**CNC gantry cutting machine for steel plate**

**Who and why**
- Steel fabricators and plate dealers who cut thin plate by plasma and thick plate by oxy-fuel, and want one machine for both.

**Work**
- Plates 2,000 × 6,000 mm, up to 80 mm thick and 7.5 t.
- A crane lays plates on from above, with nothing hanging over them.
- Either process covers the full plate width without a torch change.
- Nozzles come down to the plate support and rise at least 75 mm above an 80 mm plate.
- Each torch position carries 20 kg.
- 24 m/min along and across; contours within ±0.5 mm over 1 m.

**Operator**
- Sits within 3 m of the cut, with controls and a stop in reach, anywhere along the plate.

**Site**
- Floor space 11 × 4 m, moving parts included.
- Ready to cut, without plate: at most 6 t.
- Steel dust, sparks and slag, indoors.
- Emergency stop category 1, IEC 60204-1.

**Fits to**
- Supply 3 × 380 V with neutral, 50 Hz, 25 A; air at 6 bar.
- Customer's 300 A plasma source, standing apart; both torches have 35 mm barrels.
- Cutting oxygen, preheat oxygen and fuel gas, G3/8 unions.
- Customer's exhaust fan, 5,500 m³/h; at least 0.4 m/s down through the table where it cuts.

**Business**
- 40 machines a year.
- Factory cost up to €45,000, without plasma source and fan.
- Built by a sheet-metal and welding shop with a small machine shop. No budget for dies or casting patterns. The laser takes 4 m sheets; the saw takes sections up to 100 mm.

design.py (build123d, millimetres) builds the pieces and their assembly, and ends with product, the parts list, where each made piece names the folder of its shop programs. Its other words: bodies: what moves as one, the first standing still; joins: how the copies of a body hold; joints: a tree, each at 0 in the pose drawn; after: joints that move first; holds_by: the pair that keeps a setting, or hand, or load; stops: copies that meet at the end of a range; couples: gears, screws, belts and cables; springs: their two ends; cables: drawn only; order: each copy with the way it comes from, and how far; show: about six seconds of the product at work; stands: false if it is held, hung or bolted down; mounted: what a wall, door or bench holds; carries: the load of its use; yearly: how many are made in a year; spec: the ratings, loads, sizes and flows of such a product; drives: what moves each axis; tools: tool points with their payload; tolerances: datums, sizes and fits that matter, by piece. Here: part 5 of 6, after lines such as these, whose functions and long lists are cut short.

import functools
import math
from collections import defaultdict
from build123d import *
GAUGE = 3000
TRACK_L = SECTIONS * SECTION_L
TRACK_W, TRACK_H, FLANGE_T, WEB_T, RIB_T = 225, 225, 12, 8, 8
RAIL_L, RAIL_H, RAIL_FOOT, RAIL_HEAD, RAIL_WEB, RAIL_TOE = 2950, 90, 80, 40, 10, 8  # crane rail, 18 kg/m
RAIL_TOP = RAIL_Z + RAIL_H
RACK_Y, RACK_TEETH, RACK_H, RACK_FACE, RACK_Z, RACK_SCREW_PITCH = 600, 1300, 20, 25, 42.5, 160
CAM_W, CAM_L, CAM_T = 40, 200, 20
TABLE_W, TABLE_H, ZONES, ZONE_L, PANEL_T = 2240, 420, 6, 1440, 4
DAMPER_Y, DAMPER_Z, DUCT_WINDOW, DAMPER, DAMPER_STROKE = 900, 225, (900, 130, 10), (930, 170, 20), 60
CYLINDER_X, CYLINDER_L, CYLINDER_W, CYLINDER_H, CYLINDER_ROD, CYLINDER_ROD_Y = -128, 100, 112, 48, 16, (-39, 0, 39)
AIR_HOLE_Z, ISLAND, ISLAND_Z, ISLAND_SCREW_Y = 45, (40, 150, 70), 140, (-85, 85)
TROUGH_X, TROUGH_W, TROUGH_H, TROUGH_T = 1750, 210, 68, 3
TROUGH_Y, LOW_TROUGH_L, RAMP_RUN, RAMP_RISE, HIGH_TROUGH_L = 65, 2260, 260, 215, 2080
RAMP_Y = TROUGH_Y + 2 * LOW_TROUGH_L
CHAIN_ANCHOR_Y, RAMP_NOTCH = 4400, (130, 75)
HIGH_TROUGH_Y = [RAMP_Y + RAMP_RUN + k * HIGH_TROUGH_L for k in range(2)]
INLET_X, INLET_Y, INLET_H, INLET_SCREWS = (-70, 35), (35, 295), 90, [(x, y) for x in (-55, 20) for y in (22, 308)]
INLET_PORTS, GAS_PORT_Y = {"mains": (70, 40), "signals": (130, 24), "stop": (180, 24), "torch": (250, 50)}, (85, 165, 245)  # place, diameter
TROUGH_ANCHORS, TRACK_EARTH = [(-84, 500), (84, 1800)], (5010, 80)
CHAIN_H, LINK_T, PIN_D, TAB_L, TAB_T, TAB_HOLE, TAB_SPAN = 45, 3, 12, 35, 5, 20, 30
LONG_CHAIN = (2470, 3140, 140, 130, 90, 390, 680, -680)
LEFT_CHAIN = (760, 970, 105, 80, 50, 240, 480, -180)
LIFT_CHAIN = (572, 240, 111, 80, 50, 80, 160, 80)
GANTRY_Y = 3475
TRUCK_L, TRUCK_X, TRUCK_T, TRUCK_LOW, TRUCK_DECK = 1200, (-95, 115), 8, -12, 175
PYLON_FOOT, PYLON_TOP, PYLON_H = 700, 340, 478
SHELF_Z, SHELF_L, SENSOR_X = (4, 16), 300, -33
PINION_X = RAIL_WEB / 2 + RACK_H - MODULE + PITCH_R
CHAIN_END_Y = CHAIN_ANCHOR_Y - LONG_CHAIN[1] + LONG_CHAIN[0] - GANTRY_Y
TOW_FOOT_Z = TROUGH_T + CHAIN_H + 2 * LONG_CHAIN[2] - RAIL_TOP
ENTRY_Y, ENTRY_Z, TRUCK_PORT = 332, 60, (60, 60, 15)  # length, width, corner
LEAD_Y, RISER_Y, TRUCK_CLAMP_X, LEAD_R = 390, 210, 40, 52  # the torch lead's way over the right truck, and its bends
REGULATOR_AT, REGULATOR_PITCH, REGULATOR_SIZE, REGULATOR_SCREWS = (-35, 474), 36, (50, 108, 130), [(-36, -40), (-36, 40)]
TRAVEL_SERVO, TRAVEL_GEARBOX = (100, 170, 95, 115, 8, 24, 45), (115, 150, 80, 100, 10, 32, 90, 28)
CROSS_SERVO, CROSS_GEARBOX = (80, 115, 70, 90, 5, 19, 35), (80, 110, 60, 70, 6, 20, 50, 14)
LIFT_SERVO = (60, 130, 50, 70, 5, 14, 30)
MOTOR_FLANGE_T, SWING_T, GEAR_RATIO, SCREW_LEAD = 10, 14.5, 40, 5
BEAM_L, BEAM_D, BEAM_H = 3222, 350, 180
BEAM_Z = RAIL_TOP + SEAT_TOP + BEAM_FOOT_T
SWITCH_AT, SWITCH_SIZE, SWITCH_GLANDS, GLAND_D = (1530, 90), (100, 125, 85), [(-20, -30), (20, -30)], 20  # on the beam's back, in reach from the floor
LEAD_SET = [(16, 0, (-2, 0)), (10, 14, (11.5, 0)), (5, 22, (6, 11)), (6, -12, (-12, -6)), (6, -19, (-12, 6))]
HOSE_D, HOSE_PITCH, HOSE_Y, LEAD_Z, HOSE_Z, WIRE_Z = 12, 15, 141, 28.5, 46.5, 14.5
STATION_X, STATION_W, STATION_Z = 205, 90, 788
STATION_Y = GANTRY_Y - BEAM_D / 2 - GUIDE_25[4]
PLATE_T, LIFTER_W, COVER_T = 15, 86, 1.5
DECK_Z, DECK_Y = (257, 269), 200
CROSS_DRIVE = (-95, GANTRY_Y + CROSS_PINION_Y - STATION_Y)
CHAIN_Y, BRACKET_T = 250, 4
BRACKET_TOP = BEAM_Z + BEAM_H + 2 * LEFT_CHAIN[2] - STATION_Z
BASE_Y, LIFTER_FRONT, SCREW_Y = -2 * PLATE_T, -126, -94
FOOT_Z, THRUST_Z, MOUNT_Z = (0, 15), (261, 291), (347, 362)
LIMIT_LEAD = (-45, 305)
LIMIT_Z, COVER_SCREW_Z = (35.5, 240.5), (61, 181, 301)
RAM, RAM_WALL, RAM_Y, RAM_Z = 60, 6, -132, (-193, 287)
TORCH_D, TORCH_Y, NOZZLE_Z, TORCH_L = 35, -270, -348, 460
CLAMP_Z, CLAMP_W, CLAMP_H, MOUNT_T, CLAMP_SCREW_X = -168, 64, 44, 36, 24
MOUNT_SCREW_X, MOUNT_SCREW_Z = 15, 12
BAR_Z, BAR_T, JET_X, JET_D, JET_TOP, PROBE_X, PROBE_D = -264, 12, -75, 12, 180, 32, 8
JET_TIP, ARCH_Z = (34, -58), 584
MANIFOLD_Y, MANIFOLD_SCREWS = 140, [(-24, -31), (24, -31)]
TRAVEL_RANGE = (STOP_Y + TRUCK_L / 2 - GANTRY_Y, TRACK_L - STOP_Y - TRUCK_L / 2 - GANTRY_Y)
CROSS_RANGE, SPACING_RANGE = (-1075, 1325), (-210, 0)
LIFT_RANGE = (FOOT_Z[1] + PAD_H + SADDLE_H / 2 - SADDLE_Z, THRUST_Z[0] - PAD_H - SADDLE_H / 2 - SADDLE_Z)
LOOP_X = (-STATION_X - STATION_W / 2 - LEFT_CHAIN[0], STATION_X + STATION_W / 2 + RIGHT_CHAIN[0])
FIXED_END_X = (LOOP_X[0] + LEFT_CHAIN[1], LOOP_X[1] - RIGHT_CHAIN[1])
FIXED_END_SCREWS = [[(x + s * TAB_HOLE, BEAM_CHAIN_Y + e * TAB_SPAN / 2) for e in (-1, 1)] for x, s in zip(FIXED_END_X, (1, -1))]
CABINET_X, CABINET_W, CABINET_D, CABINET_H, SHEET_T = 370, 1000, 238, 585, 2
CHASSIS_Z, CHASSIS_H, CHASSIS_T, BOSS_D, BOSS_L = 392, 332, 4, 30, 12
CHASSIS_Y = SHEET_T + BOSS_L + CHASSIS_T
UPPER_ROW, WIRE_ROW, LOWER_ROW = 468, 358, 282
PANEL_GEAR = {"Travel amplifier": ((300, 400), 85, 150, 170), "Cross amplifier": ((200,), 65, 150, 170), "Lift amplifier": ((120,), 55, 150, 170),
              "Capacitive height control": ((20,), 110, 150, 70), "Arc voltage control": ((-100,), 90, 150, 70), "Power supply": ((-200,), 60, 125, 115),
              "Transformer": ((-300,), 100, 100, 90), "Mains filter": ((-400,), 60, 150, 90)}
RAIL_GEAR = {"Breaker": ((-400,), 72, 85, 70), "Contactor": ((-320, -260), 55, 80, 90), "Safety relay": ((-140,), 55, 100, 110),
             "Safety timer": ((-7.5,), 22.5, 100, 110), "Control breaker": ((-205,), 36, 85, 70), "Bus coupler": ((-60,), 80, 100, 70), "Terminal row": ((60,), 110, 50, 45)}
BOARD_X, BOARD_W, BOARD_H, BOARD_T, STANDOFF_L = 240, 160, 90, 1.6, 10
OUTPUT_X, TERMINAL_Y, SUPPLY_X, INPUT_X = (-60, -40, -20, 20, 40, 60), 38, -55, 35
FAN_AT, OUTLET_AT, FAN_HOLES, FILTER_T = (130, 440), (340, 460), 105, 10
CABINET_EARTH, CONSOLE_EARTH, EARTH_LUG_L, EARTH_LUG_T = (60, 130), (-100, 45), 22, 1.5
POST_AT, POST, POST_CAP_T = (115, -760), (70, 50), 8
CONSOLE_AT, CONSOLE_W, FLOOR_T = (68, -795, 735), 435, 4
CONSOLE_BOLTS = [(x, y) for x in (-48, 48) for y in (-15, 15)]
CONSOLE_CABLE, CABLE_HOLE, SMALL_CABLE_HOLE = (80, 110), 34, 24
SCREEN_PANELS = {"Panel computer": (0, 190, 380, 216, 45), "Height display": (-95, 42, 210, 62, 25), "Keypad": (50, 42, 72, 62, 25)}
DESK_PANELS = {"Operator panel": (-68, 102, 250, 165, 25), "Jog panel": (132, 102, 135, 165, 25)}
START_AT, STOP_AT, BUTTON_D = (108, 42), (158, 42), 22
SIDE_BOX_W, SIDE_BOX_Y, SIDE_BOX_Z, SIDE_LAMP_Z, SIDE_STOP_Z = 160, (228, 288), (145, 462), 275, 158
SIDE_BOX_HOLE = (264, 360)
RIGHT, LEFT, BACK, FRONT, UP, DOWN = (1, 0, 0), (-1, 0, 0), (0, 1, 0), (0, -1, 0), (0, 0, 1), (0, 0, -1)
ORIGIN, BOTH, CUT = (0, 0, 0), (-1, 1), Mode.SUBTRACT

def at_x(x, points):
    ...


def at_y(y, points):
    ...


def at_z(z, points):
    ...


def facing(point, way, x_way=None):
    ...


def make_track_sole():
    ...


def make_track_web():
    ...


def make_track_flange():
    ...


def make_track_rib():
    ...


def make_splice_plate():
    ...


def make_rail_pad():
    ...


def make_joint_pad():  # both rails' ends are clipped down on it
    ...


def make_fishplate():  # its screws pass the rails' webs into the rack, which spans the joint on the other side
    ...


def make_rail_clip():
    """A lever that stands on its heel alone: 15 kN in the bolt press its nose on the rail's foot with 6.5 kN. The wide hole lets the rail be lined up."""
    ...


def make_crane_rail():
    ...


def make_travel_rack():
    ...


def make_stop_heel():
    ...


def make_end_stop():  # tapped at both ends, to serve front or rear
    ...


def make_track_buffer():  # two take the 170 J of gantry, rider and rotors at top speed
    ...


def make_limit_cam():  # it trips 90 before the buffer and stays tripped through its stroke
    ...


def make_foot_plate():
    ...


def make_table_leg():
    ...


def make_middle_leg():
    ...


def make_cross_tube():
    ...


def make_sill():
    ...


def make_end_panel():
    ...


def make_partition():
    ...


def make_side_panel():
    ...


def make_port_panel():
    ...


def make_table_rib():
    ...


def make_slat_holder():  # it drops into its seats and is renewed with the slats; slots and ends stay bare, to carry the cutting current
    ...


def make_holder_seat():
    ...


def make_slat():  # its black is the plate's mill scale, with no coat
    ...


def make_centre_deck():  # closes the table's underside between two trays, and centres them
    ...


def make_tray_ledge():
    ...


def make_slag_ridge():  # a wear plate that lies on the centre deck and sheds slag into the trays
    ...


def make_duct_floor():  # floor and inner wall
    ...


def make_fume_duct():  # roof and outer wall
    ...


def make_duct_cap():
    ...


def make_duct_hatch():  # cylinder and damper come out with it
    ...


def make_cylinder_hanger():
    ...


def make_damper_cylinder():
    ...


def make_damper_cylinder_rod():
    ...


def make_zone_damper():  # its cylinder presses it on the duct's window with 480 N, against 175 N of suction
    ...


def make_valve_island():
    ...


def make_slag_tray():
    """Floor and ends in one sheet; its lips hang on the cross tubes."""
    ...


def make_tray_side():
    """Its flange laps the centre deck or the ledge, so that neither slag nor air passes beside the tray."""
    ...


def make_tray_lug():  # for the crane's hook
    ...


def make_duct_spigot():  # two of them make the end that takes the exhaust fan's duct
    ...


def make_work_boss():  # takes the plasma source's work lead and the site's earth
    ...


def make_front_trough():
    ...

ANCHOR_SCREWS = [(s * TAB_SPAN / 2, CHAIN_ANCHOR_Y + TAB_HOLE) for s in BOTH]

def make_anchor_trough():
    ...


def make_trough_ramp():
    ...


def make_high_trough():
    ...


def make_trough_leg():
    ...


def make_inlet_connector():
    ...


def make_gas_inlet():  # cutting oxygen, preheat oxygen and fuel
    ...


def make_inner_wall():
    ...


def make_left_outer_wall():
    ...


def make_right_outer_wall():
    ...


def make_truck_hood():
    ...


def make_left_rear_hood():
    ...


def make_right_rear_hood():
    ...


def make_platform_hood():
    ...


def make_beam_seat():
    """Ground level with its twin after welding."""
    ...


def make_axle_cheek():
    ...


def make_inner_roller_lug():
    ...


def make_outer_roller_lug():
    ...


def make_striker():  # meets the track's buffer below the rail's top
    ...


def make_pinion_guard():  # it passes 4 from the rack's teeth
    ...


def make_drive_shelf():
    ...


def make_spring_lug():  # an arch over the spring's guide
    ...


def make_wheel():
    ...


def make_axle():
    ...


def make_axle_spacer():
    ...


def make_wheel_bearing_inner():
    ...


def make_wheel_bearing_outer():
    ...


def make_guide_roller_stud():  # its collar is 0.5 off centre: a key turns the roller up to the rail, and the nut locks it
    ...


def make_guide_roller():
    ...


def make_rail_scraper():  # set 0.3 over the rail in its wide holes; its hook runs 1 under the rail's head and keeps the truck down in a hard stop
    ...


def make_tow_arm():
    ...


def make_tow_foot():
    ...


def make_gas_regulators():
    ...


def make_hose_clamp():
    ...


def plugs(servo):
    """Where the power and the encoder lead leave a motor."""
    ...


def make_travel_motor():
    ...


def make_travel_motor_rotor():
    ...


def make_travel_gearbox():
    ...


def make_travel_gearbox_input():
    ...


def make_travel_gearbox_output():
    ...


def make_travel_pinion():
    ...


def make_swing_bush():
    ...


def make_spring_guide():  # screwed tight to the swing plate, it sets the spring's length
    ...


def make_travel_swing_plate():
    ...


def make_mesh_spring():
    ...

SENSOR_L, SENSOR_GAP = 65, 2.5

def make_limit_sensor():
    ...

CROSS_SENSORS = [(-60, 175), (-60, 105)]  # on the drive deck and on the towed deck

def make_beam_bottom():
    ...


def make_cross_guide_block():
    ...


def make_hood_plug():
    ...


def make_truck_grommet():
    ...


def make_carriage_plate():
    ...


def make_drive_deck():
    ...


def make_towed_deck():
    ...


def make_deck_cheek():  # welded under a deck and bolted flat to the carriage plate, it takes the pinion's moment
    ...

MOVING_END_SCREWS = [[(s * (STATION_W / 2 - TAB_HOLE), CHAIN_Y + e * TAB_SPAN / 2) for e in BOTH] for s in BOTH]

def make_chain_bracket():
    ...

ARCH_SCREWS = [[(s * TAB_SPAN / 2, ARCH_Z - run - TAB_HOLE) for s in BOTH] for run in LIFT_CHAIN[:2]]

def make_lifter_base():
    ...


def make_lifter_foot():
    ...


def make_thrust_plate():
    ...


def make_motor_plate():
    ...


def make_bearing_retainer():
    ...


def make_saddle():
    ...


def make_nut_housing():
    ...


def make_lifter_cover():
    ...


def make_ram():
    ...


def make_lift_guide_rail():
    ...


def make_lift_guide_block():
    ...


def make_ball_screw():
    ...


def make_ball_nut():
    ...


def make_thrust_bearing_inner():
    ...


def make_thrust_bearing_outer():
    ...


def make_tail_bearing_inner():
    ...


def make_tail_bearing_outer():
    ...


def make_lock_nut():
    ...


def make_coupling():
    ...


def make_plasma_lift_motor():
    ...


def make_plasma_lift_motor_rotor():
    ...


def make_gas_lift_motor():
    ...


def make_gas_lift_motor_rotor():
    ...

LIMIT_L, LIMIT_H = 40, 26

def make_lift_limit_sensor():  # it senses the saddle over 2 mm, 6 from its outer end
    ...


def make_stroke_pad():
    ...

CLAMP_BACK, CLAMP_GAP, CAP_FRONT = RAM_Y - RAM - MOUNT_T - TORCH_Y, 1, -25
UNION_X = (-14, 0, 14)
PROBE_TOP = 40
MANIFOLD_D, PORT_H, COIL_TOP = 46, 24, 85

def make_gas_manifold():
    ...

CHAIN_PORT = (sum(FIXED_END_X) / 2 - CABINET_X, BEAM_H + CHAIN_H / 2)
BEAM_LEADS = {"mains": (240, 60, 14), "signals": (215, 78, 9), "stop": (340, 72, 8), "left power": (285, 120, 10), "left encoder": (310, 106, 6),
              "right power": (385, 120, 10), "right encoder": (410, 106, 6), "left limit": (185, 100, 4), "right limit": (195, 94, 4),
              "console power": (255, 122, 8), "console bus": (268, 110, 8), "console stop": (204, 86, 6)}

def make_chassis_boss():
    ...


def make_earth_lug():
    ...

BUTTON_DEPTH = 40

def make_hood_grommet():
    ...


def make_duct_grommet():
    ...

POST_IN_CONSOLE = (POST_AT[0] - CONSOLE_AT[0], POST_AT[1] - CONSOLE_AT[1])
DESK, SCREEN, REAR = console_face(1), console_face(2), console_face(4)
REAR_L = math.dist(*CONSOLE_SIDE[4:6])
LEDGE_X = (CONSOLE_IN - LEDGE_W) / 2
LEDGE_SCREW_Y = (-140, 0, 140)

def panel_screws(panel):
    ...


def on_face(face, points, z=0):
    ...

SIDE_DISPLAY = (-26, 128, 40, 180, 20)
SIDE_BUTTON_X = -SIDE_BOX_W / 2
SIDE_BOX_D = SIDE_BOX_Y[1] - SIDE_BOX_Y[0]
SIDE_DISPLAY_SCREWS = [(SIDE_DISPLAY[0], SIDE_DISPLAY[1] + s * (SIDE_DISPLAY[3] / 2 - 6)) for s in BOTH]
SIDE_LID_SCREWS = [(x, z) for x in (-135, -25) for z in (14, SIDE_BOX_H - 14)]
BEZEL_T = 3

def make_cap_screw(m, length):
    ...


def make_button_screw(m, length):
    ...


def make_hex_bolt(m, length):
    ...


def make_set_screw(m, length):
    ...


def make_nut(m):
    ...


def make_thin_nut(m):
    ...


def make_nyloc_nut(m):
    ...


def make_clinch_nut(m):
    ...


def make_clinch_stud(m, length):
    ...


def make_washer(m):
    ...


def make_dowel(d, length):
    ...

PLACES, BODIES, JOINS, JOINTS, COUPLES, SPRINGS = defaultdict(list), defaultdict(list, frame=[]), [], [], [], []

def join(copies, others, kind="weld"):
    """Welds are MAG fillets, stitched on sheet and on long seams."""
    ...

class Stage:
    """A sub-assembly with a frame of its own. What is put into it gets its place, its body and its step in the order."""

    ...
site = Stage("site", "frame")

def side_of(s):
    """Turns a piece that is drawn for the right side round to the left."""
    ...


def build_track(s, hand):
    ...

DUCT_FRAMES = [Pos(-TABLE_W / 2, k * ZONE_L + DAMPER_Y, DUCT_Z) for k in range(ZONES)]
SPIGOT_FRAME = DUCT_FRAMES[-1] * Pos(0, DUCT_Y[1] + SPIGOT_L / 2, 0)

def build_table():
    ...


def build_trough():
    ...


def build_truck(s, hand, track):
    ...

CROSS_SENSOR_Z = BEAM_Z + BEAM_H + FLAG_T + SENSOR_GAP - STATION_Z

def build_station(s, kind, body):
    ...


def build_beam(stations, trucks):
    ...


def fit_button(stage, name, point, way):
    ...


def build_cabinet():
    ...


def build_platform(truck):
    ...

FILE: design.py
def build_console(truck):
    console = Stage("console", "gantry", truck.frame * Pos(*CONSOLE_AT))
    skin = console.put("Console face")
    skin = skin + console.put("Console floor", way=DOWN, travel=150, weld=skin)
    aside = (CONSOLE_W, 0, 0)
    for face, panels in ((SCREEN, SCREEN_PANELS), (DESK, DESK_PANELS)):
        console.clinch(4, on_face(face, [p for panel in panels.values() for p in panel_screws(panel)], -SHEET_T), tuple(-face.z_dir), skin[:1], aside)
    console.clinch(6, [(POST_IN_CONSOLE[0] + x, POST_IN_CONSOLE[1] + y, FLOOR_T) for x, y in CONSOLE_BOLTS], UP, skin[1:], aside)
    console.earth_stud((*CONSOLE_EARTH, 0), UP, RIGHT, skin[1:], FLOOR_T, aside)
    rear = REAR.location * Pos(0, REAR_L / 2, 0)
    for s, name in ((1, "Console right side"), (-1, "Console left side")):
        side = console.put(name, [(s * (CONSOLE_W - SHEET_T) / 2, 0, 0)], (s, 0, 0), weld=skin)
        console.put("Console ledge", [rear * Pos(s * LEDGE_X, 0, -SHEET_T)], REAR.z_dir, weld=side)
    box = Stage("side box", "gantry", console.frame * Pos(-CONSOLE_W / 2, SIDE_BOX_Y[0], SIDE_BOX_Z[0]))
    box.steps = console.steps
    shell = box.put("Side box", way=LEFT, weld=side)
    box.clinch(4, at_y(SHEET_T, SIDE_DISPLAY_SCREWS), BACK, shell, (-200, 0, 0))
    box.clinch(4, at_y(SIDE_BOX_D - SHEET_T, SIDE_LID_SCREWS), FRONT, shell, (-200, 0, 0))
    box.put("Side box end", [(-SIDE_BOX_W, 0, 0)], LEFT, weld=shell)
    join(console.screws("Post grommet", [(*POST_IN_CONSOLE, 0)], DOWN), skin[1:], "snap")
    join(console.screws("Side grommet", at_x(-CONSOLE_W / 2, [SIDE_BOX_HOLE]), LEFT, then=(0, 60, 0)), side, "snap")
    for face, panels in ((SCREEN, SCREEN_PANELS), (DESK, DESK_PANELS)):
        for name, panel in panels.items():
            console.put(name, [face.location * Pos(*panel[:2], 0)], face.z_dir)
        console.screws("Button screw M4x8", on_face(face, [p for panel in panels.values() for p in panel_screws(panel)], BEZEL_T), face.z_dir)
    join(console.put("Screen glass", [SCREEN.location * Pos(*SCREEN_PANELS["Panel computer"][:2], 0)], SCREEN.z_dir), ["Panel computer-1"], "glue")
    for name, point in zip(("Start button", "Stop button"), on_face(SCREEN, [START_AT, STOP_AT])):
        fit_button(console, name, point, tuple(SCREEN.z_dir))
    for name, z in (("Ready lamp", SIDE_LAMP_Z), ("Stop button", SIDE_STOP_Z)):
        fit_button(box, name, (SIDE_BUTTON_X, 0, z), FRONT)
    box.put("Arc display", [facing((SIDE_DISPLAY[0], 0, SIDE_DISPLAY[1]), FRONT, UP)], FRONT)
    box.screws("Button screw M4x8", at_y(-BEZEL_T, SIDE_DISPLAY_SCREWS), FRONT)
    box.put("Side box lid", [(0, SIDE_BOX_D, 0)], BACK)
    box.screws("Button screw M4x8", at_y(SIDE_BOX_D + SHEET_T, SIDE_LID_SCREWS), BACK)
    console.put("Console back", [rear], REAR.z_dir)
    console.screws("Button screw M4x8", on_face(REAR, [(s * LEDGE_X, REAR_L / 2 + y) for s in BOTH for y in LEDGE_SCREW_Y]), REAR.z_dir)
    site.fit(console, travel=100)
    console.steps = site.steps
    console.screws("Cap screw M6x16", [(POST_IN_CONSOLE[0] + x, POST_IN_CONSOLE[1] + y, -POST_CAP_T) for x, y in CONSOLE_BOLTS], DOWN)
    return console, box


def fit_torch(station, kind):
    slide, gas = f"{kind.lower()} slide", kind == "Gas"
    head = Stage(f"{kind.lower()} torch", slide, station.frame * Pos(0, TORCH_Y, 0))
    torch = head.put(f"{kind} torch", [(0, 0, NOZZLE_Z)])
    head.put("Torch bar", [(0, 0, BAR_Z)], DOWN, 120)
    held = [(0, TORCH_D), (JET_X, JET_D)]
    head.put("Pilot burner" if gas else "Laser pointer", [(JET_X, 0, BAR_Z)], DOWN, 280)
    if gas:
        head.put("Height sensor", [(0, 0, BAR_Z)], DOWN, 140)
        held.append((PROBE_X, PROBE_D))
    for x, d in held:
        length = 20 if d == PROBE_D else 8
        head.screws(f"Set screw M6x{length}", [(x, -d / 2 - length, BAR_Z + BAR_T / 2)], FRONT)
    holder = Stage("holder", slide, head.frame * Pos(0, 0, CLAMP_Z))
    holder.steps = site.steps
    holder.put("Torch breakaway", [(0, CLAMP_BACK + MOUNT_T, 0)], FRONT)
    holder.screws("Cap screw M6x30", [(s * MOUNT_SCREW_X, CLAMP_BACK + 12, 0) for s in BOTH], FRONT, travel=45)
    clamp = holder.put("Torch clamp", way=FRONT)
    holder.screws("Cap screw M6x25", [(0, CLAMP_BACK - 15, s * MOUNT_SCREW_Z) for s in BOTH], FRONT, travel=60)
    site.fit(head, FRONT, 100)
    join(clamp + holder.put("Clamp cap", way=FRONT), torch, "clamp")
    holder.screws("Cap screw M6x30", [(s * CLAMP_SCREW_X, CAP_FRONT + 7, 0) for s in BOTH], FRONT, travel=40)
    return torch[0]


def lay_chain(name, place, joint, way, span, fixed, moving):
    """An energy chain. Each end: body, screws, their way and their name. The bend moves at half the axis's speed."""
    bend = f"{joint} loop" if name in ("Travel chain", "Lift chain") else f"{name.lower()} loop"
    parts = [site.place(f"{name} {part}", [place], body)[0] for part, body in (("fixed run", fixed[0]), ("bend", bend), ("moving run", moving[0]))]
    site.steps.append({"put": parts, "in_place": "threaded"})  # it is laid in and rolled over
    JOINTS.append({"name": bend, "type": "slide", "on": fixed[0], "moves": bend, "at": site.point(place.position), "axis": way, "range": [end / 2 for end in span]})
    COUPLES.append({"follows": bend, "drive": joint, "ratio": 0.5, "cable": True})
    for body, points, side, screw in (fixed, moving):
        site.screws(screw, points, side, body)


def lay_chains(stations):
    nut, short, long = "Nyloc nut M6", "Button screw M6x12", "Button screw M6x16"
    lay_chain("Travel chain", facing((TROUGH_X, CHAIN_ANCHOR_Y - LONG_CHAIN[1], TROUGH_T + CHAIN_H / 2 + LONG_CHAIN[2]), UP, BACK), "travel", BACK, TRAVEL_RANGE,
              ("frame", [(TROUGH_X + x, y, TROUGH_T + TAB_T) for x, y in ANCHOR_SCREWS], UP, nut),
              ("gantry", [(TROUGH_X + x, GANTRY_Y + CHAIN_END_Y + TAB_HOLE, RAIL_TOP + TOW_FOOT_Z - TAB_T) for x, _ in ANCHOR_SCREWS], DOWN, short))
    for k, (hand, kind) in enumerate((("Left", "plasma"), ("Right", "gas"))):
        station, top = stations[k]["stage"], BEAM_Z + BEAM_H
        lay_chain(f"{hand} chain", Pos(LOOP_X[k], STATION_Y + CHAIN_Y, top + CHAIN_H / 2 + LEFT_CHAIN[2]) * side_of(1 - 2 * k), "cross", RIGHT, CROSS_RANGE,
                  ("gantry", [(x, GANTRY_Y + y, top + TAB_T) for x, y in FIXED_END_SCREWS[k]], UP, short),
                  (station.body, [station.point(p) for p in at_z(BRACKET_TOP + TAB_T, MOVING_END_SCREWS[k])], UP, long))
        lay_chain("Lift chain", station.frame * facing((0, CHAIN_H / 2 - PLATE_T - LIFT_CHAIN[2], ARCH_Z), FRONT, DOWN), f"{kind} lift", UP, LIFT_RANGE,
                  (station.body, [station.point(p) for p in at_y(TAB_T - PLATE_T, ARCH_SCREWS[1])], BACK, short),
                  (f"{kind} slide", [station.point(p) for p in at_y(RAM_Y - RAM - TAB_T, ARCH_SCREWS[0])], FRONT, short))


tracks = [build_track(-1, "left"), build_track(1, "right")]
table_feet, slats, damper_cylinders = build_table()
trough_feet = build_trough()
trucks = [build_truck(-1, "left", tracks[0]), build_truck(1, "right", tracks[1])]
stations = [build_station(-1, "Plasma", "carriage"), build_station(1, "Gas", "gas carriage")]
cross_buffers, cross_drive = build_beam(stations, trucks)
cabinet = build_cabinet()
seat_pan = build_platform(trucks[1]["stage"])
console, side_box = build_console(trucks[1]["stage"])
torches = [fit_torch(station["stage"], kind) for station, kind in zip(stations, ("Plasma", "Gas"))]
lay_chains(stations)


# ---------------------------------------------------------------- cables and hoses
CABLES = []
EARTH, POWER, SIGNAL, OXYGEN, FUEL, AIR = "green plastic", "black rubber", "dark grey plastic", "#14305a rubber", "#5a1814 rubber", "black plastic"


def cable(d, finish, corners):
    """A lead through corners (body, point, radius), bent to a little over three diameters where no radius is given."""
    points = [Vector(c[1]) for c in corners]
    ways = [(b - a).normalized() for a, b in zip(points, points[1:])]
    through = [(corners[0][0], points[0], ways[0])]
    for (body, _, radius), p, a, b in zip(corners[1:], points[1:], ways, ways[1:]):
        reach = (radius or 3.3 * d) * math.tan(math.radians(a.get_angle(b)) / 2)
        through += [(body, p - a * reach, a), (body, p + b * reach, b)]
    through.append((corners[-1][0], points[-1], ways[-1]))
    kept = [q for p, q in zip([None] + through, through) if p is None or (q[1] - p[1]).dot(q[2]) > 0.5 or q is through[-1]]
    CABLES.append({"d": d, "finish": finish, "through": [[body, [round(v, 2) for v in p], [round(v, 4) for v in way]] for body, p, way in kept]})


def run(stage, *points, body=None, radius=None):
    return [(body or stage.body, stage.point(p), radius) for p in points]


def on_gantry(*points, radius=None):
    return run(site, *points, body="gantry", radius=radius)


def beside(corners, across):
    """The way of a line that runs parallel to another; across is its offset at the start."""
    points, offset, way = [Vector(c[1]) for c in corners], Vector(across), []
    ways = [(b - a).normalized() for a, b in zip(points, points[1:])]
    for (body, _, radius), p, a, b in zip(corners, points, ways[:1] + ways, ways + ways[-1:]):
        shift, inward = offset - a * (offset.dot(a + b) / a.dot(a + b)), b - a * a.dot(b)
        way.append((body, p + shift, radius - offset.dot(inward.normalized()) if inward.length > 0.001 else None))
        offset = shift - b * shift.dot(b)
    return way


def long_chain(lane, layer, start, turn, corner=None):
    """Through the long chain, from a corner at y = start behind the ramp to a corner at y = turn beside the truck. layer: toward the middle of the bend."""
    radius, x, low = LONG_CHAIN[2] - layer, TROUGH_X + lane, TROUGH_T + CHAIN_H / 2 + layer
    bend, high = CHAIN_ANCHOR_Y - LONG_CHAIN[1] - radius, low + 2 * radius
    return (run(site, (x, start, low), radius=corner) + run(site, (x, bend, low), (x, bend, high), body="travel loop", radius=radius)
            + run(site, (x, GANTRY_Y + turn, high), body="gantry", radius=corner))


def from_inlet(name, lane, layer, turn, corner=None):
    y = HIGH_TROUGH_Y[0] + INLET_PORTS[name][0]
    return run(site, (TROUGH_X + lane, y, RAMP_RISE - INLET_H)) + long_chain(lane, layer, y, turn, corner)


def supply(name, lane, entry, reach):
    """From the inlet connector through the long chain and the right truck's wall."""
    way, wall = from_inlet(name, lane, 0, ENTRY_Y + entry), TRUCK_X[1] - TRUCK_T / 2
    x, _, z = way[-1][1]
    slope = (RAIL_TOP + ENTRY_Z - z) / (x - GAUGE / 2 - wall)
    return way + run(trucks[1]["stage"], (wall - reach, ENTRY_Y + entry, ENTRY_Z + reach * slope))


BEAM_TOP = BEAM_Z + BEAM_H
WIRE_HIGH, LEAD_HIGH = (BEAM_TOP + CHAIN_H + 2 * LEFT_CHAIN[2] - z - STATION_Z for z in (WIRE_Z, LEAD_Z))


def cross_chain(k, lane, height, start, turn, corner=None):
    """Through a cross chain, from a corner at x = start on the beam to a corner at x = turn on the station."""
    radius, y, low = LEFT_CHAIN[2] + CHAIN_H / 2 - height, STATION_Y + CHAIN_Y + lane, BEAM_TOP + height
    bend, high = LOOP_X[k] + BOTH[k] * radius, low + 2 * radius
    return (run(site, (start, y, low), body="gantry", radius=corner) + run(site, (bend, y, low), (bend, y, high), body=("left chain loop", "right chain loop")[k], radius=radius)
            + run(stations[k]["stage"], (turn, CHAIN_Y + lane, high - STATION_Z), radius=corner))


ARCH_REAR = CHAIN_H / 2 - PLATE_T
ARCH_FRONT, DECK_RUN = ARCH_REAR - 2 * LIFT_CHAIN[2], DECK_Z[1] + PORT_H


def over_arch(k, x, *tail, corner=None):
    """From the deck through the lift chain, and on with the slide."""
    stage, radius, kind = stations[k]["stage"], LIFT_CHAIN[2], ("plasma", "gas")[k]
    return (run(stage, (x, ARCH_REAR, DECK_RUN), radius=corner)
            + run(stage, *[(x, y, ARCH_Z + radius) for y in (ARCH_REAR, ARCH_FRONT)], body=f"{kind} lift loop", radius=radius) + run(stage, *tail, body=f"{kind} slide"))


def to_torch(k, lane, x, y=0, corner=None):
    top = NOZZLE_Z + TORCH_L
    return over_arch(k, lane, (lane, ARCH_FRONT, top + 88 - y), (x, TORCH_Y + y, top + 28), (x, TORCH_Y + y, top), corner=corner)


def gear(name, k=0):
    """Middle, height and depth of a device in the cabinet."""
    xs, _, h, d = {**PANEL_GEAR, **RAIL_GEAR}[name]
    return xs[k], UPPER_ROW if name in PANEL_GEAR else LOWER_ROW, h, d


def from_below(name, offset, depth, level, k=0):
    x, z, h, _ = gear(name, k)
    return [(x + offset, depth, z - h / 2), (x + offset, depth, level)]


def from_front(name, offset, depth, level):
    x, z, _, d = gear(name)
    return [(x + offset, CHASSIS_Y + d, z - 40), (x + offset, depth, z - 40), (x + offset, depth, level)]


def from_board(x, y, depth, level):
    return [(BOARD_X - x, CHASSIS_Y + STANDOFF_L + BOARD_T, LOWER_ROW + y), (BOARD_X - x, depth, LOWER_ROW + y), (BOARD_X - x, depth, level)]


def to_station(k, lane, inside, *then):
    """From a device, through the cabinet's front wall and a cross chain, and forward over the station through the points (y, z)."""
    x, turn = CHAIN_PORT[0] + BOTH[k] * (26 + lane), 12 - BOTH[k] * lane
    return run(cabinet, *inside, (x, *inside[-1][1:])) + cross_chain(k, lane, WIRE_Z, CABINET_X + x, turn) + run(stations[k]["stage"], *at_x(turn, then))


def to_truck(k, name, device, depth, lane, *down, offset=None, copy=0):
    """From a device, through the entry plate, along the hollow beam and down a pylon."""
    (x, level, _), stage = BEAM_LEADS[name], trucks[k]["stage"]
    inside = from_below(device, x - gear(device, copy)[0] if offset is None else offset, depth, level, copy) + [(x, depth, level)] * (offset is not None)
    return run(cabinet, *inside) + on_gantry((CABINET_X + x, GANTRY_Y + BOTH[k] * lane, BEAM_Z + level)) + run(stage, (down[0][0], lane, BEAM_Z + level - RAIL_TOP), *down)


def lay_supplies():
    for name, lane, entry, reach, riser, device, offset, depth in (("signals", -42.5, -2, 62, 68, "Terminal row", 40, 34), ("stop", -52, -13, 48, 54, "Safety relay", 22, 62)):
        cable(BEAM_LEADS[name][2], SIGNAL, supply(name, lane, entry, reach) + to_truck(1, name, device, depth, riser, (-20, riser, PYLON_H - 50), offset=offset)[::-1])
    out, into = ((SWITCH_AT[0] + x - GAUGE / 2, BEAM_D / 2 - GLAND_D, BEAM_Z + SWITCH_AT[1] + z - RAIL_TOP) for x, z in SWITCH_GLANDS)
    d = BEAM_LEADS["mains"][2]
    cable(d, POWER, supply("mains", -30, 12, 84) + run(trucks[1]["stage"], (into[0], 70, PYLON_H - 50), (into[0], 70, into[2]), into))
    cable(d, POWER, to_truck(1, "mains", "Breaker", 60, 100, out, offset=0))


def lay_torch_lead():
    wall, deck, top, riser = TRUCK_X[1] + LEAD_Z, TRUCK_DECK + LEAD_Z, BEAM_TOP + LEAD_Z - RAIL_TOP, REGULATOR_AT[0] - 28
    way = from_inlet("torch", 0, 2, LEAD_Y, LEAD_R)
    way += run(trucks[1]["stage"], (wall, LEAD_Y, way[-1][1][2] - RAIL_TOP), (wall, LEAD_Y, deck), (riser, LEAD_Y, deck), (riser, LEAD_Y, deck + 100),
               (riser, RISER_Y, top - 150), (riser, RISER_Y, top), (riser - 80, RISER_Y, top), (riser - 180, HOSE_Y, top), radius=LEAD_R)
    jog = FIXED_END_X[0] + LEAD_R + 1
    way += on_gantry((jog, GANTRY_Y + HOSE_Y, BEAM_TOP + LEAD_Z), radius=LEAD_R) + cross_chain(0, 0, LEAD_Z, jog, 0, LEAD_R)
    way += run(stations[0]["stage"], (0, 115, LEAD_HIGH), (0, 115, DECK_RUN), (0, 0, DECK_RUN), radius=LEAD_R)
    for d, lane, end in LEAD_SET:
        cable(d, POWER, beside(way, (lane, 0, 0))[:-1] + to_torch(0, lane, *end, corner=LEAD_R))


def lay_hoses():
    truck, gas, (x, y), (deep, _, high) = trucks[1]["stage"], stations[1]["stage"], REGULATOR_AT, REGULATOR_SIZE
    wall, deck, top, floor, outlet = TRUCK_X[1] + LEAD_Z, TRUCK_DECK + LEAD_Z, BEAM_TOP + HOSE_Z - RAIL_TOP, HOSE_D / 2, MANIFOLD_Y - MANIFOLD_D / 2
    for k, finish in zip((-1, 0, 1), (FUEL, OXYGEN, OXYGEN)):
        start, aside, lane, port = HIGH_TROUGH_Y[1] + GAS_PORT_Y[1 - k], TROUGH_X - 105 + k * HOSE_PITCH, 38.5 + 12.5 * k, y + k * REGULATOR_PITCH
        way = long_chain(lane, -7, RAMP_Y + 20, port)
        cable(HOSE_D, finish, run(site, (TROUGH_X, start, RAMP_RISE - INLET_H), (TROUGH_X, start, floor), (aside, start, floor), (aside, RAMP_Y + 240 + 8 * k, floor),
                                  (TROUGH_X + lane, RAMP_Y + 130 + 8 * k, floor), (TROUGH_X + lane, RAMP_Y + 80, floor))
              + way + run(truck, (wall, port, way[-1][1][2] - RAIL_TOP), (wall, port, deck), (x + deep / 2, port, deck)))
        lane = k * HOSE_PITCH
        cable(HOSE_D, finish, run(truck, (x, port, TRUCK_DECK + high), (x, port, TRUCK_DECK + high + 40), (x, RISER_Y + lane, top - 140 + lane / 2), (x, RISER_Y + lane, top),
                                  (x - 108, RISER_Y + lane, top), (x - 208, HOSE_Y + lane, top))
              + on_gantry((FIXED_END_X[1] - 53 - lane, GANTRY_Y + HOSE_Y + lane, BEAM_TOP + HOSE_Z), radius=37) + cross_chain(1, -lane, LEAD_Z, FIXED_END_X[1] - 53 - lane, -90, 37)
              + run(gas, (-90, MANIFOLD_Y - lane, DECK_RUN), (-39, MANIFOLD_Y - lane, DECK_RUN)))
        cable(10, finish, run(gas, (UNION_X[k + 1], outlet, DECK_RUN)) + to_torch(1, UNION_X[k + 1], UNION_X[k + 1], corner=LEAD_R))
    x, y, z = -22, TORCH_Y + 45, BAR_Z + 140
    cable(5, FUEL, run(gas, (x, outlet, DECK_RUN)) + over_arch(1, x, (x, ARCH_FRONT, -15), (JET_X, y, -70), (JET_X, y, z), (JET_X, TORCH_Y + JET_D / 2, z)))


def wire_inlets():
    """The gas valves' cable, and the valve island's, round the right track's end."""
    x, rear, under = TROUGH_X + INLET_X[0], HIGH_TROUGH_Y[0] + INLET_Y[1], RAMP_RISE - INLET_H
    front = HIGH_TROUGH_Y[1] + INLET_Y[0]
    cable(6, SIGNAL, run(site, (x + 8, rear - 12, under), (x + 8, rear - 12, 3), (x + 8, front + 12, 3), (x + 8, front + 12, under)))
    island, aside = SPIGOT_FRAME.position + Vector(ISLAND[0] / 2, ISLAND[1] / 2, ISLAND_Z), (GAUGE + TRACK_W) / 2 + 6
    cable(6, SIGNAL, run(site, (x, rear - 12, under + 20), (aside, rear - 12, under + 20), (aside, rear - 12, 3), (aside, TRACK_L + 30, 3), (island.X, TRACK_L + 30, 3),
                         (island.X, TRACK_L + 30, island.Z), island))
    for n in range(2 * ZONES):  # two air lines to each cylinder, under the table
        s, (x, y, z) = BOTH[n % 2], DUCT_FRAMES[n // 2].position
        port, y, lane, valve = x + CYLINDER_X + 12 * s, y + 3.5 * s, x + 180 - 7 * n, island.Y - 14 - 11 * n
        cable(6, AIR, run(site, (port, y, z + DAMPER_Z - CYLINDER_H / 2), (port, y, z + AIR_HOLE_Z), (x + 20, y, z + AIR_HOLE_Z), (x + 65, y, 3), (lane, y, 3), (lane, valve, 3),
                          (island.X, valve, 3), (island.X, valve, island.Z - ISLAND[2] / 2)))

def wire_trucks():
    face = SHELF_Z[1] + SWING_T + TRAVEL_GEARBOX[1]
    for k, hand in enumerate(("left", "right")):
        for (x, _, z), name, finish, riser in zip(plugs(TRAVEL_SERVO), (f"{hand} power", f"{hand} encoder"), (POWER, SIGNAL), (-52, -36)):
            cable(BEAM_LEADS[name][2], finish, to_truck(k, name, "Travel amplifier", 160, 0, (riser, 0, face + z), copy=k)
                  + run(trucks[k]["stage"], (PINION_X + x, 0, face + z), body=f"{hand} travel swing"))
        top = RACK_Z + CAM_T / 2 + SENSOR_GAP - RAIL_H + SENSOR_L
        cable(4, SIGNAL, to_truck(k, f"{hand} limit", "Bus coupler", 60, -30, (SENSOR_X, -30, 200), (SENSOR_X, 0, top + 40), (SENSOR_X, 0, top), offset=30 - 10 * k))


def wire_stations():
    level, high = BEAM_H + WIRE_Z, WIRE_HIGH
    plasma, gas = (s["stage"] for s in stations)
    face, y = DECK_Z[1] + SWING_T + CROSS_GEARBOX[1], CROSS_DRIVE[1]
    for (x, _, z), d, finish, offset, depth, lane in zip(plugs(CROSS_SERVO), (8, 6), (POWER, SIGNAL), (15, -15), (148, 158), (-17, -9)):
        cable(d, finish, to_station(0, lane, from_below("Cross amplifier", offset, depth, level), (150, high), (y, face + z))
              + run(plasma, (CROSS_DRIVE[0] - x, y, face + z), body="cross swing"))
    for n, ((x, _, z), d, finish, out) in enumerate(zip(plugs(LIFT_SERVO), (8, 6), (POWER, SIGNAL), (-76, -70))):
        z += MOUNT_Z[1]
        tail = [(out, 40, z), (out, SCREW_Y, z), (x, SCREW_Y, z)]
        cable(d, finish, to_station(0, (4, 12)[n], from_below("Lift amplifier", (10, -10)[n], (168, 178)[n], level), (130, high), (40, z)) + run(plasma, *tail))
        cable(d, finish, to_station(1, (9, 17)[n], from_front("Capacitive height control", (10, 30)[n], (128, 118)[n], level), (130, high), (40, z)) + run(gas, *tail))
    y, z = LIMIT_LEAD
    for k, (stage, sensor) in enumerate(zip((plasma, gas), CROSS_SENSORS)):
        cable(4, SIGNAL, to_station(k, (-24, 23)[k], from_below("Bus coupler", -5 * k, 70 - 32 * k, level), (sensor[1], high))
              + run(stage, (*sensor, high), (*sensor, CROSS_SENSOR_Z + SENSOR_L)))
        cable(4, SIGNAL, to_station(k, (23, -23)[k], from_below("Bus coupler", -10 - 10 * k, 76 - 22 * k, level), (80, high), (80, z), (0, z))
              + run(stage, (0, 0, z), (0, y, z), (0, y, LIMIT_Z[1] + LIMIT_L / 2)))
        cable(4, SIGNAL, run(stage, (0, y, LIMIT_Z[1] - LIMIT_L / 2), (0, y, LIMIT_Z[0] + LIMIT_L / 2)))
        cable(4, SIGNAL, to_station(k, (-3, 2)[k], from_board(OUTPUT_X[3 + k], -TERMINAL_Y, 96 + 8 * k, level), (60, high))
              + run(stage, (-29, 60, DECK_RUN)) + over_arch(k, -29, (-29, ARCH_FRONT, -5), (JET_X, TORCH_Y, -50), (JET_X, TORCH_Y, BAR_Z + JET_TOP)))
        x, top = (28, 22)[k], CLAMP_Z + CLAMP_H / 2
        cable(4, SIGNAL, to_station(k, (18, -10)[k], from_below("Safety relay", -15 + 8 * k, 46 - 16 * k, level), (60, high))
              + run(stage, (x, 60, DECK_RUN)) + over_arch(k, x, (x, ARCH_FRONT, top + 70), (18, ARCH_FRONT, top + 30), (18, ARCH_FRONT, top)))
    top = BAR_Z + PROBE_TOP
    cable(4, SIGNAL, to_station(1, -16, from_front("Capacitive height control", -10, 138, level), (60, high)) + run(gas, (28, 60, DECK_RUN))
          + over_arch(1, 28, (28, ARCH_FRONT, -10), (39, TORCH_Y, top + 100), (39, TORCH_Y, top + 30), (PROBE_X, TORCH_Y, top + 12), (PROBE_X, TORCH_Y, top)))
    top = DECK_Z[1] + COIL_TOP
    cable(6, POWER, to_station(1, -4, from_board(OUTPUT_X[1], -TERMINAL_Y, 86, level), (MANIFOLD_Y, high)) + run(gas, (10, MANIFOLD_Y, top + 20), (10, MANIFOLD_Y, top)))


def wire_console():
    _, middle, _, tall, deep = SCREEN_PANELS["Panel computer"]
    lower_edge, behind = middle - (tall - 15) / 2, -deep - 15
    stop_back = on_face(SCREEN, [STOP_AT], -62) + on_face(SCREEN, [STOP_AT], -BUTTON_DEPTH)
    for name, finish, dx, device, offset, depth, end in (
            ("console power", POWER, -9, "Terminal row", 20, 45, on_face(SCREEN, [(20, 0), (20, lower_edge)], -36)),
            ("console bus", SIGNAL, 0, "Bus coupler", 10, 72, on_face(SCREEN, [(50, 0), (50, lower_edge)], -36)),
            ("console stop", SIGNAL, 8, "Safety relay", 12, 86, on_face(SCREEN, [(STOP_AT[0], 5)], -62) + stop_back)):
        (px, py), (hx, hz), under = POST_AT, CONSOLE_CABLE, TRUCK_DECK - 14
        x, y = POST_IN_CONSOLE[0] + dx, POST_IN_CONSOLE[1]
        down = [(60 + dx, -60, PYLON_H - 60), (hx + dx, -330, hz), (hx + dx, -TRUCK_L / 2 - 30, hz), (hx + dx, -TRUCK_L / 2 - 100, under), (px + dx, py, under)]
        cable(BEAM_LEADS[name][2], finish, to_truck(1, name, device, depth, -60, *down, offset=offset) + run(console, (x, y, 22), *end))
    for face, panels in ((DESK, DESK_PANELS), (SCREEN, SCREEN_PANELS)):
        for name, (x, y, _, _, depth) in panels.items():
            if name != "Panel computer":
                knee = on_face(DESK, [(x, y)], -45) + on_face(SCREEN, [(x, 0)], behind) if face is DESK else on_face(SCREEN, [(x, y)], behind)
                cable(4, SIGNAL, run(console, *on_face(face, [(x, y)], -depth), *knee, *on_face(SCREEN, [(x, 110)], behind), *on_face(SCREEN, [(x, 110)], -deep)))
    above = (START_AT[0], 110)
    cable(4, SIGNAL, run(console, *on_face(SCREEN, [START_AT], -BUTTON_DEPTH), *on_face(SCREEN, [START_AT, above], behind), *on_face(SCREEN, [above], -deep)))
    y, z = SIDE_BOX_HOLE
    for (bx, by, bz), dz, target, depth in (((SIDE_BUTTON_X, BUTTON_DEPTH, SIDE_STOP_Z), 0, (STOP_AT[0] - 5, STOP_AT[1] + 5), BUTTON_DEPTH),
                                            ((SIDE_BUTTON_X, BUTTON_DEPTH, SIDE_LAMP_Z), 6, (-140, 230), deep), ((SIDE_DISPLAY[0] - 8, SIDE_DISPLAY[4], SIDE_DISPLAY[1]), -6, (-140, 170), deep)):
        cable(4, SIGNAL, run(side_box, (bx, by, bz), (bx, by + 15, bz), (bx, by + 15, z + dz - SIDE_BOX_Z[0]), (-12, y - SIDE_BOX_Y[0], z + dz - SIDE_BOX_Z[0]))
              + run(console, (20 - CONSOLE_W / 2, y, z + dz), *on_face(SCREEN, [target], behind - 3), *on_face(SCREEN, [target], -depth)))


def wire_cabinet():
    def terminal(name, offset, k=0):
        x, z, h, _ = gear(name, k)
        return x + offset, z + math.copysign(h / 2, WIRE_ROW - z)

    timer, amplifiers = ("Safety timer", 7.5), (("Travel amplifier", 0), ("Travel amplifier", 20, 1), ("Cross amplifier", 0), ("Lift amplifier", 20))
    links = [(5, ("Breaker", 0), ("Mains filter", -20)), (5, ("Mains filter", 0), ("Contactor", -20)), (5, ("Contactor", 0), ("Contactor", -20, 1)),
             (5, ("Mains filter", 20), ("Control breaker", -15)), (4, ("Control breaker", 5), ("Terminal row", -40)),
             (4, ("Terminal row", -40), ("Transformer", -20)), (4, ("Terminal row", -40), ("Power supply", -20)),
             *[(5, ("Contactor", 0, 1), amplifier) for amplifier in (("Travel amplifier", -20), ("Travel amplifier", -20, 1), ("Cross amplifier", -20), ("Lift amplifier", -20))],
             (4, ("Transformer", 20), ("Safety relay", 20)), (4, ("Safety relay", 20), ("Capacitive height control", -20)), (4, ("Power supply", 0), ("Terminal row", -20)),
             *[(3, ("Terminal row", 0), load) for load in (("Safety relay", 0), ("Bus coupler", -20), ("Arc voltage control", -20))],
             (3, ("Safety relay", 0), timer), (3, timer, ("Contactor", 20)), (3, timer, ("Contactor", 20, 1)),
             *[(3, relay, amplifier) for relay in (("Safety relay", -20), timer) for amplifier in amplifiers],
             (3, ("Arc voltage control", 0), ("Safety relay", 0)), (3, ("Terminal row", 20), ("Arc voltage control", 0)),
             (3, ("Bus coupler", 0), ("Arc voltage control", 20)), (3, ("Bus coupler", 0), ("Capacitive height control", 20)), (3, ("Bus coupler", 20), ("Lift amplifier", 0)),
             (3, ("Lift amplifier", 0), ("Cross amplifier", 0)), (3, ("Cross amplifier", 20), ("Travel amplifier", 0)), (3, ("Travel amplifier", 20), ("Travel amplifier", 0, 1))]
    for n, (d, start, end) in enumerate(links):
        (x0, z0), (x1, z1), y, z = terminal(*start), terminal(*end), CHASSIS_Y + 19 + 4 * (n % 4), WIRE_ROW + 2 * (n % 3 - 1)
        d = min(d, abs(x1 - x0) / 6.7)
        cable(round(d), POWER if d > 3 else SIGNAL, run(cabinet, (x0, y, z0), (x0, y, z), (x1, y, z), (x1, y, z1)))
    for d, finish, x, device, offset, depth in ((4, POWER, SUPPLY_X, "Safety relay", 0, 110), (4, SIGNAL, INPUT_X + 2.5, "Bus coupler", -30, 74)):
        cable(d, finish, run(cabinet, *from_board(x, TERMINAL_Y, depth, 180), *from_below(device, offset, depth, 180)[::-1]))
    fan = (20 - CABINET_W / 2, FAN_AT[0], FAN_AT[1] - 60)
    cable(3, SIGNAL, run(cabinet, fan, (*fan[:2], 165), *from_below("Terminal row", -20, 40, 165)[::-1]))


def wire_earth():
    (x, z), y = CABINET_EARTH, SHEET_T + 3.5
    cable(5, EARTH, run(cabinet, *from_below("Terminal row", 0, 30, 215), (x, y, 185), (x, y, z + EARTH_LUG_L)))
    (x, y), z, (_, middle, _, tall, _) = CONSOLE_EARTH, FLOOR_T + 3.5, SCREEN_PANELS["Panel computer"]
    cable(4, EARTH, run(console, (x + EARTH_LUG_L, y, z), (x + 60, y, z), *on_face(SCREEN, [(x + 60, 0), (x + 60, middle - (tall - 15) / 2)], -36)))
    x, (y, z), inlet = (GAUGE + WEB_T) / 2 + BOSS_L + 3.5, TRACK_EARTH, RAMP_RISE - INLET_H / 2
    cable(5, EARTH, run(site, (x, y, z + EARTH_LUG_L), (x, y, inlet), (TROUGH_X + INLET_X[0], y, inlet)))


lay_supplies()
lay_torch_lead()
lay_hoses()
wire_inlets()
wire_earth()
wire_trucks()
wire_stations()
wire_console()
wire_cabinet()


def copies_of(name, part):
    return [place * part for place in PLACES[name]]


if __name__ == "__main__":
    assembly = Compound(children=[
        *copies_of("Track sole", make_track_sole()),  # Track sole
        *copies_of("Track web", make_track_web()),  # Track web
        *copies_of("Track flange", make_track_flange()),  # Track flange
        *copies_of("Track rib", make_track_rib()),  # Track rib
        *copies_of("Splice plate", make_splice_plate()),  # Splice plate
        *copies_of("Rail pad", make_rail_pad()),  # Rail pad
        *copies_of("Hex bolt M12x35", make_hex_bolt(12, 35)),  # Hex bolt M12x35
        *copies_of("Joint pad", make_joint_pad()),  # Joint pad
        *copies_of("Nut M12", make_nut(12)),  # Nut M12
        *copies_of("Crane rail", make_crane_rail()),  # Crane rail
        *copies_of("Rail clip", make_rail_clip()),  # Rail clip
        *copies_of("Hex bolt M10x30", make_hex_bolt(10, 30)),  # Hex bolt M10x30
        *copies_of("Travel rack", make_travel_rack()),  # Travel rack
        *copies_of("Cap screw M6x20", make_cap_screw(6, 20)),  # Cap screw M6x20
        *copies_of("Fishplate", make_fishplate()),  # Fishplate
        *copies_of("Cap screw M8x30", make_cap_screw(8, 30)),  # Cap screw M8x30
        *copies_of("Dowel 8x20", make_dowel(8, 20)),  # Dowel 8x20
        *copies_of("Limit cam", make_limit_cam()),  # Limit cam
        *copies_of("Cap screw M6x60", make_cap_screw(6, 60)),  # Cap screw M6x60
        *copies_of("Stop heel", make_stop_heel()),  # Stop heel
        *copies_of("End stop", make_end_stop()),  # End stop
        *copies_of("Track buffer", make_track_buffer()),  # Track buffer
        *copies_of("Cap screw M12x30", make_cap_screw(12, 30)),  # Cap screw M12x30
        *copies_of("Chassis boss", make_chassis_boss()),  # Chassis boss
        *copies_of("Earth lug", make_earth_lug()),  # Earth lug
        *copies_of("Cap screw M6x10", make_cap_screw(6, 10)),  # Cap screw M6x10
        *copies_of("Cross tube", make_cross_tube()),  # Cross tube
        *copies_of("Sill", make_sill()),  # Sill
        *copies_of("Table leg", make_table_leg()),  # Table leg
        *copies_of("Middle leg", make_middle_leg()),  # Middle leg
        *copies_of("Foot plate", make_foot_plate()),  # Foot plate
        *copies_of("End panel", make_end_panel()),  # End panel
        *copies_of("Partition", make_partition()),  # Partition
        *copies_of("Centre deck", make_centre_deck()),  # Centre deck
        *copies_of("Port panel", make_port_panel()),  # Port panel
        *copies_of("Table rib", make_table_rib()),  # Table rib
        *copies_of("Tray ledge", make_tray_ledge()),  # Tray ledge
        *copies_of("Side panel", make_side_panel()),  # Side panel
        *copies_of("Holder seat", make_holder_seat()),  # Holder seat
        *copies_of("Duct floor", make_duct_floor()),  # Duct floor
        *copies_of("Duct grommet", make_duct_grommet()),  # Duct grommet
        *copies_of("Fume duct", make_fume_duct()),  # Fume duct
        *copies_of("Duct cap", make_duct_cap()),  # Duct cap
        *copies_of("Duct spigot", make_duct_spigot()),  # Duct spigot
        *copies_of("Valve island", make_valve_island()),  # Valve island
        *copies_of("Button screw M6x12", make_button_screw(6, 12)),  # Button screw M6x12
        *copies_of("Work boss", make_work_boss()),  # Work boss
        *copies_of("Washer M12", make_washer(12)),  # Washer M12
        *copies_of("Hex bolt M12x20", make_hex_bolt(12, 20)),  # Hex bolt M12x20
        *copies_of("Duct hatch", make_duct_hatch()),  # Duct hatch
        *copies_of("Cylinder hanger", make_cylinder_hanger()),  # Cylinder hanger
        *copies_of("Damper cylinder", make_damper_cylinder()),  # Damper cylinder
        *copies_of("Damper cylinder rod", make_damper_cylinder_rod()),  # Damper cylinder rod
        *copies_of("Cap screw M6x25", make_cap_screw(6, 25)),  # Cap screw M6x25
        *copies_of("Zone damper", make_zone_damper()),  # Zone damper
        *copies_of("Slag tray", make_slag_tray()),  # Slag tray
        *copies_of("Tray side", make_tray_side()),  # Tray side
        *copies_of("Tray lug", make_tray_lug()),  # Tray lug
        *copies_of("Slag ridge", make_slag_ridge()),  # Slag ridge
        *copies_of("Slat holder", make_slat_holder()),  # Slat holder
        *copies_of("Slat", make_slat()),  # Slat
        *copies_of("Front trough", make_front_trough()),  # Front trough
        *copies_of("Anchor trough", make_anchor_trough()),  # Anchor trough
        *copies_of("Clinch stud M6x16", make_clinch_stud(6, 16)),  # Clinch stud M6x16
        *copies_of("Trough ramp", make_trough_ramp()),  # Trough ramp
        *copies_of("High trough", make_high_trough()),  # High trough
        *copies_of("Trough leg", make_trough_leg()),  # Trough leg
        *copies_of("Inlet connector", make_inlet_connector()),  # Inlet connector
        *copies_of("Nyloc nut M6", make_nyloc_nut(6)),  # Nyloc nut M6
        *copies_of("Gas inlet", make_gas_inlet()),  # Gas inlet
        *copies_of("Left rear hood", make_left_rear_hood()),  # Left rear hood
        *copies_of("Axle cheek", make_axle_cheek()),  # Axle cheek
        *copies_of("Truck hood", make_truck_hood()),  # Truck hood
        *copies_of("Inner wall", make_inner_wall()),  # Inner wall
        *copies_of("Striker", make_striker()),  # Striker
        *copies_of("Drive shelf", make_drive_shelf()),  # Drive shelf
        *copies_of("Spring lug", make_spring_lug()),  # Spring lug
        *copies_of("Beam seat", make_beam_seat()),  # Beam seat
        *copies_of("Left outer wall", make_left_outer_wall()),  # Left outer wall
        *copies_of("Pinion guard", make_pinion_guard()),  # Pinion guard
        *copies_of("Limit sensor", make_limit_sensor()),  # Limit sensor
        *copies_of("Thin nut M12x1", make_thin_nut(12)),  # Thin nut M12x1
        *copies_of("Axle", make_axle()),  # Axle
        *copies_of("Wheel", make_wheel()),  # Wheel
        *copies_of("Wheel bearing inner", make_wheel_bearing_inner()),  # Wheel bearing inner
        *copies_of("Wheel bearing outer", make_wheel_bearing_outer()),  # Wheel bearing outer
        *copies_of("Axle spacer", make_axle_spacer()),  # Axle spacer
        *copies_of("Dowel 16x26", make_dowel(16, 26)),  # Dowel 16x26
        *copies_of("Travel swing plate", make_travel_swing_plate()),  # Travel swing plate
        *copies_of("Travel gearbox", make_travel_gearbox()),  # Travel gearbox
        *copies_of("Travel gearbox input", make_travel_gearbox_input()),  # Travel gearbox input
        *copies_of("Travel gearbox output", make_travel_gearbox_output()),  # Travel gearbox output
        *copies_of("Cap screw M10x30", make_cap_screw(10, 30)),  # Cap screw M10x30
        *copies_of("Travel pinion", make_travel_pinion()),  # Travel pinion
        *copies_of("Set screw M6x8", make_set_screw(6, 8)),  # Set screw M6x8
        *copies_of("Swing bush", make_swing_bush()),  # Swing bush
        *copies_of("Mesh spring", make_mesh_spring()),  # Mesh spring
        *copies_of("Spring guide", make_spring_guide()),  # Spring guide
        *copies_of("Cap screw M8x80", make_cap_screw(8, 80)),  # Cap screw M8x80
        *copies_of("Travel motor", make_travel_motor()),  # Travel motor
        *copies_of("Travel motor rotor", make_travel_motor_rotor()),  # Travel motor rotor
        *copies_of("Cap screw M8x25", make_cap_screw(8, 25)),  # Cap screw M8x25
        *copies_of("Hood plug", make_hood_plug()),  # Hood plug
        *copies_of("Rail scraper", make_rail_scraper()),  # Rail scraper
        *copies_of("Cap screw M8x16", make_cap_screw(8, 16)),  # Cap screw M8x16
        *copies_of("Platform hood", make_platform_hood()),  # Platform hood
        *copies_of("Right rear hood", make_right_rear_hood()),  # Right rear hood
        *copies_of("Inner roller lug", make_inner_roller_lug()),  # Inner roller lug
        *copies_of("Right outer wall", make_right_outer_wall()),  # Right outer wall
        *copies_of("Outer roller lug", make_outer_roller_lug()),  # Outer roller lug
        *copies_of("Tow arm", make_tow_arm()),  # Tow arm
        *copies_of("Tow foot", make_tow_foot()),  # Tow foot
        *copies_of("Hood grommet", make_hood_grommet()),  # Hood grommet
        *copies_of("Truck grommet", make_truck_grommet()),  # Truck grommet
        *copies_of("Gas regulators", make_gas_regulators()),  # Gas regulators
        *copies_of("Hose clamp", make_hose_clamp()),  # Hose clamp
        *copies_of("Guide roller stud", make_guide_roller_stud()),  # Guide roller stud
        *copies_of("Guide roller", make_guide_roller()),  # Guide roller
        *copies_of("Nut M12x1.5", make_nut(12)),  # Nut M12x1.5
        *copies_of("Carriage plate", make_carriage_plate()),  # Carriage plate
        *copies_of("Cross guide block", make_cross_guide_block()),  # Cross guide block
        *copies_of("Cap screw M6x16", make_cap_screw(6, 16)),  # Cap screw M6x16
        *copies_of("Lifter base", make_lifter_base()),  # Lifter base
        *copies_of("Dowel 4x16", make_dowel(4, 16)),  # Dowel 4x16
        *copies_of("Lift guide rail", make_lift_guide_rail()),  # Lift guide rail
        *copies_of("Cap screw M4x20", make_cap_screw(4, 20)),  # Cap screw M4x20
        *copies_of("Lift limit sensor", make_lift_limit_sensor()),  # Lift limit sensor
        *copies_of("Lift guide block", make_lift_guide_block()),  # Lift guide block
        *copies_of("Saddle", make_saddle()),  # Saddle
        *copies_of("Cap screw M4x10", make_cap_screw(4, 10)),  # Cap screw M4x10
        *copies_of("Ball screw", make_ball_screw()),  # Ball screw
        *copies_of("Ball nut", make_ball_nut()),  # Ball nut
        *copies_of("Nut housing", make_nut_housing()),  # Nut housing
        *copies_of("Cap screw M5x20", make_cap_screw(5, 20)),  # Cap screw M5x20
        *copies_of("Tail bearing inner", make_tail_bearing_inner()),  # Tail bearing inner
        *copies_of("Tail bearing outer", make_tail_bearing_outer()),  # Tail bearing outer
        *copies_of("Lifter foot", make_lifter_foot()),  # Lifter foot
        *copies_of("Thrust plate", make_thrust_plate()),  # Thrust plate
        *copies_of("Thrust bearing inner", make_thrust_bearing_inner()),  # Thrust bearing inner
        *copies_of("Thrust bearing outer", make_thrust_bearing_outer()),  # Thrust bearing outer
        *copies_of("Lock nut", make_lock_nut()),  # Lock nut
        *copies_of("Bearing retainer", make_bearing_retainer()),  # Bearing retainer
        *copies_of("Cap screw M4x12", make_cap_screw(4, 12)),  # Cap screw M4x12
        *copies_of("Stroke pad", make_stroke_pad()),  # Stroke pad
        *copies_of("Coupling", make_coupling()),  # Coupling
        *copies_of("Cap screw M5x60", make_cap_screw(5, 60)),  # Cap screw M5x60
        *copies_of("Motor plate", make_motor_plate()),  # Motor plate
        *copies_of("Plasma lift motor", make_plasma_lift_motor()),  # Plasma lift motor
        *copies_of("Plasma lift motor rotor", make_plasma_lift_motor_rotor()),  # Plasma lift motor rotor
        *copies_of("Lifter cover", make_lifter_cover()),  # Lifter cover
        *copies_of("Button screw M4x8", make_button_screw(4, 8)),  # Button screw M4x8
        *copies_of("Ram", make_ram()),  # Ram
        *copies_of("Drive deck", make_drive_deck()),  # Drive deck
        *copies_of("Deck cheek", make_deck_cheek()),  # Deck cheek
        *copies_of("Chain bracket", make_chain_bracket()),  # Chain bracket
        *copies_of("Clinch nut M6", make_clinch_nut(6)),  # Clinch nut M6
        *copies_of("Cap screw M5x12", make_cap_screw(5, 12)),  # Cap screw M5x12
        *copies_of("Cap screw M8x45", make_cap_screw(8, 45)),  # Cap screw M8x45
        *copies_of("Gas lift motor", make_gas_lift_motor()),  # Gas lift motor
        *copies_of("Gas lift motor rotor", make_gas_lift_motor_rotor()),  # Gas lift motor rotor
        *copies_of("Towed deck", make_towed_deck()),  # Towed deck
        *copies_of("Gas manifold", make_gas_manifold()),  # Gas manifold
        *copies_of("Beam bottom", make_beam_bottom()),  # Beam bottom
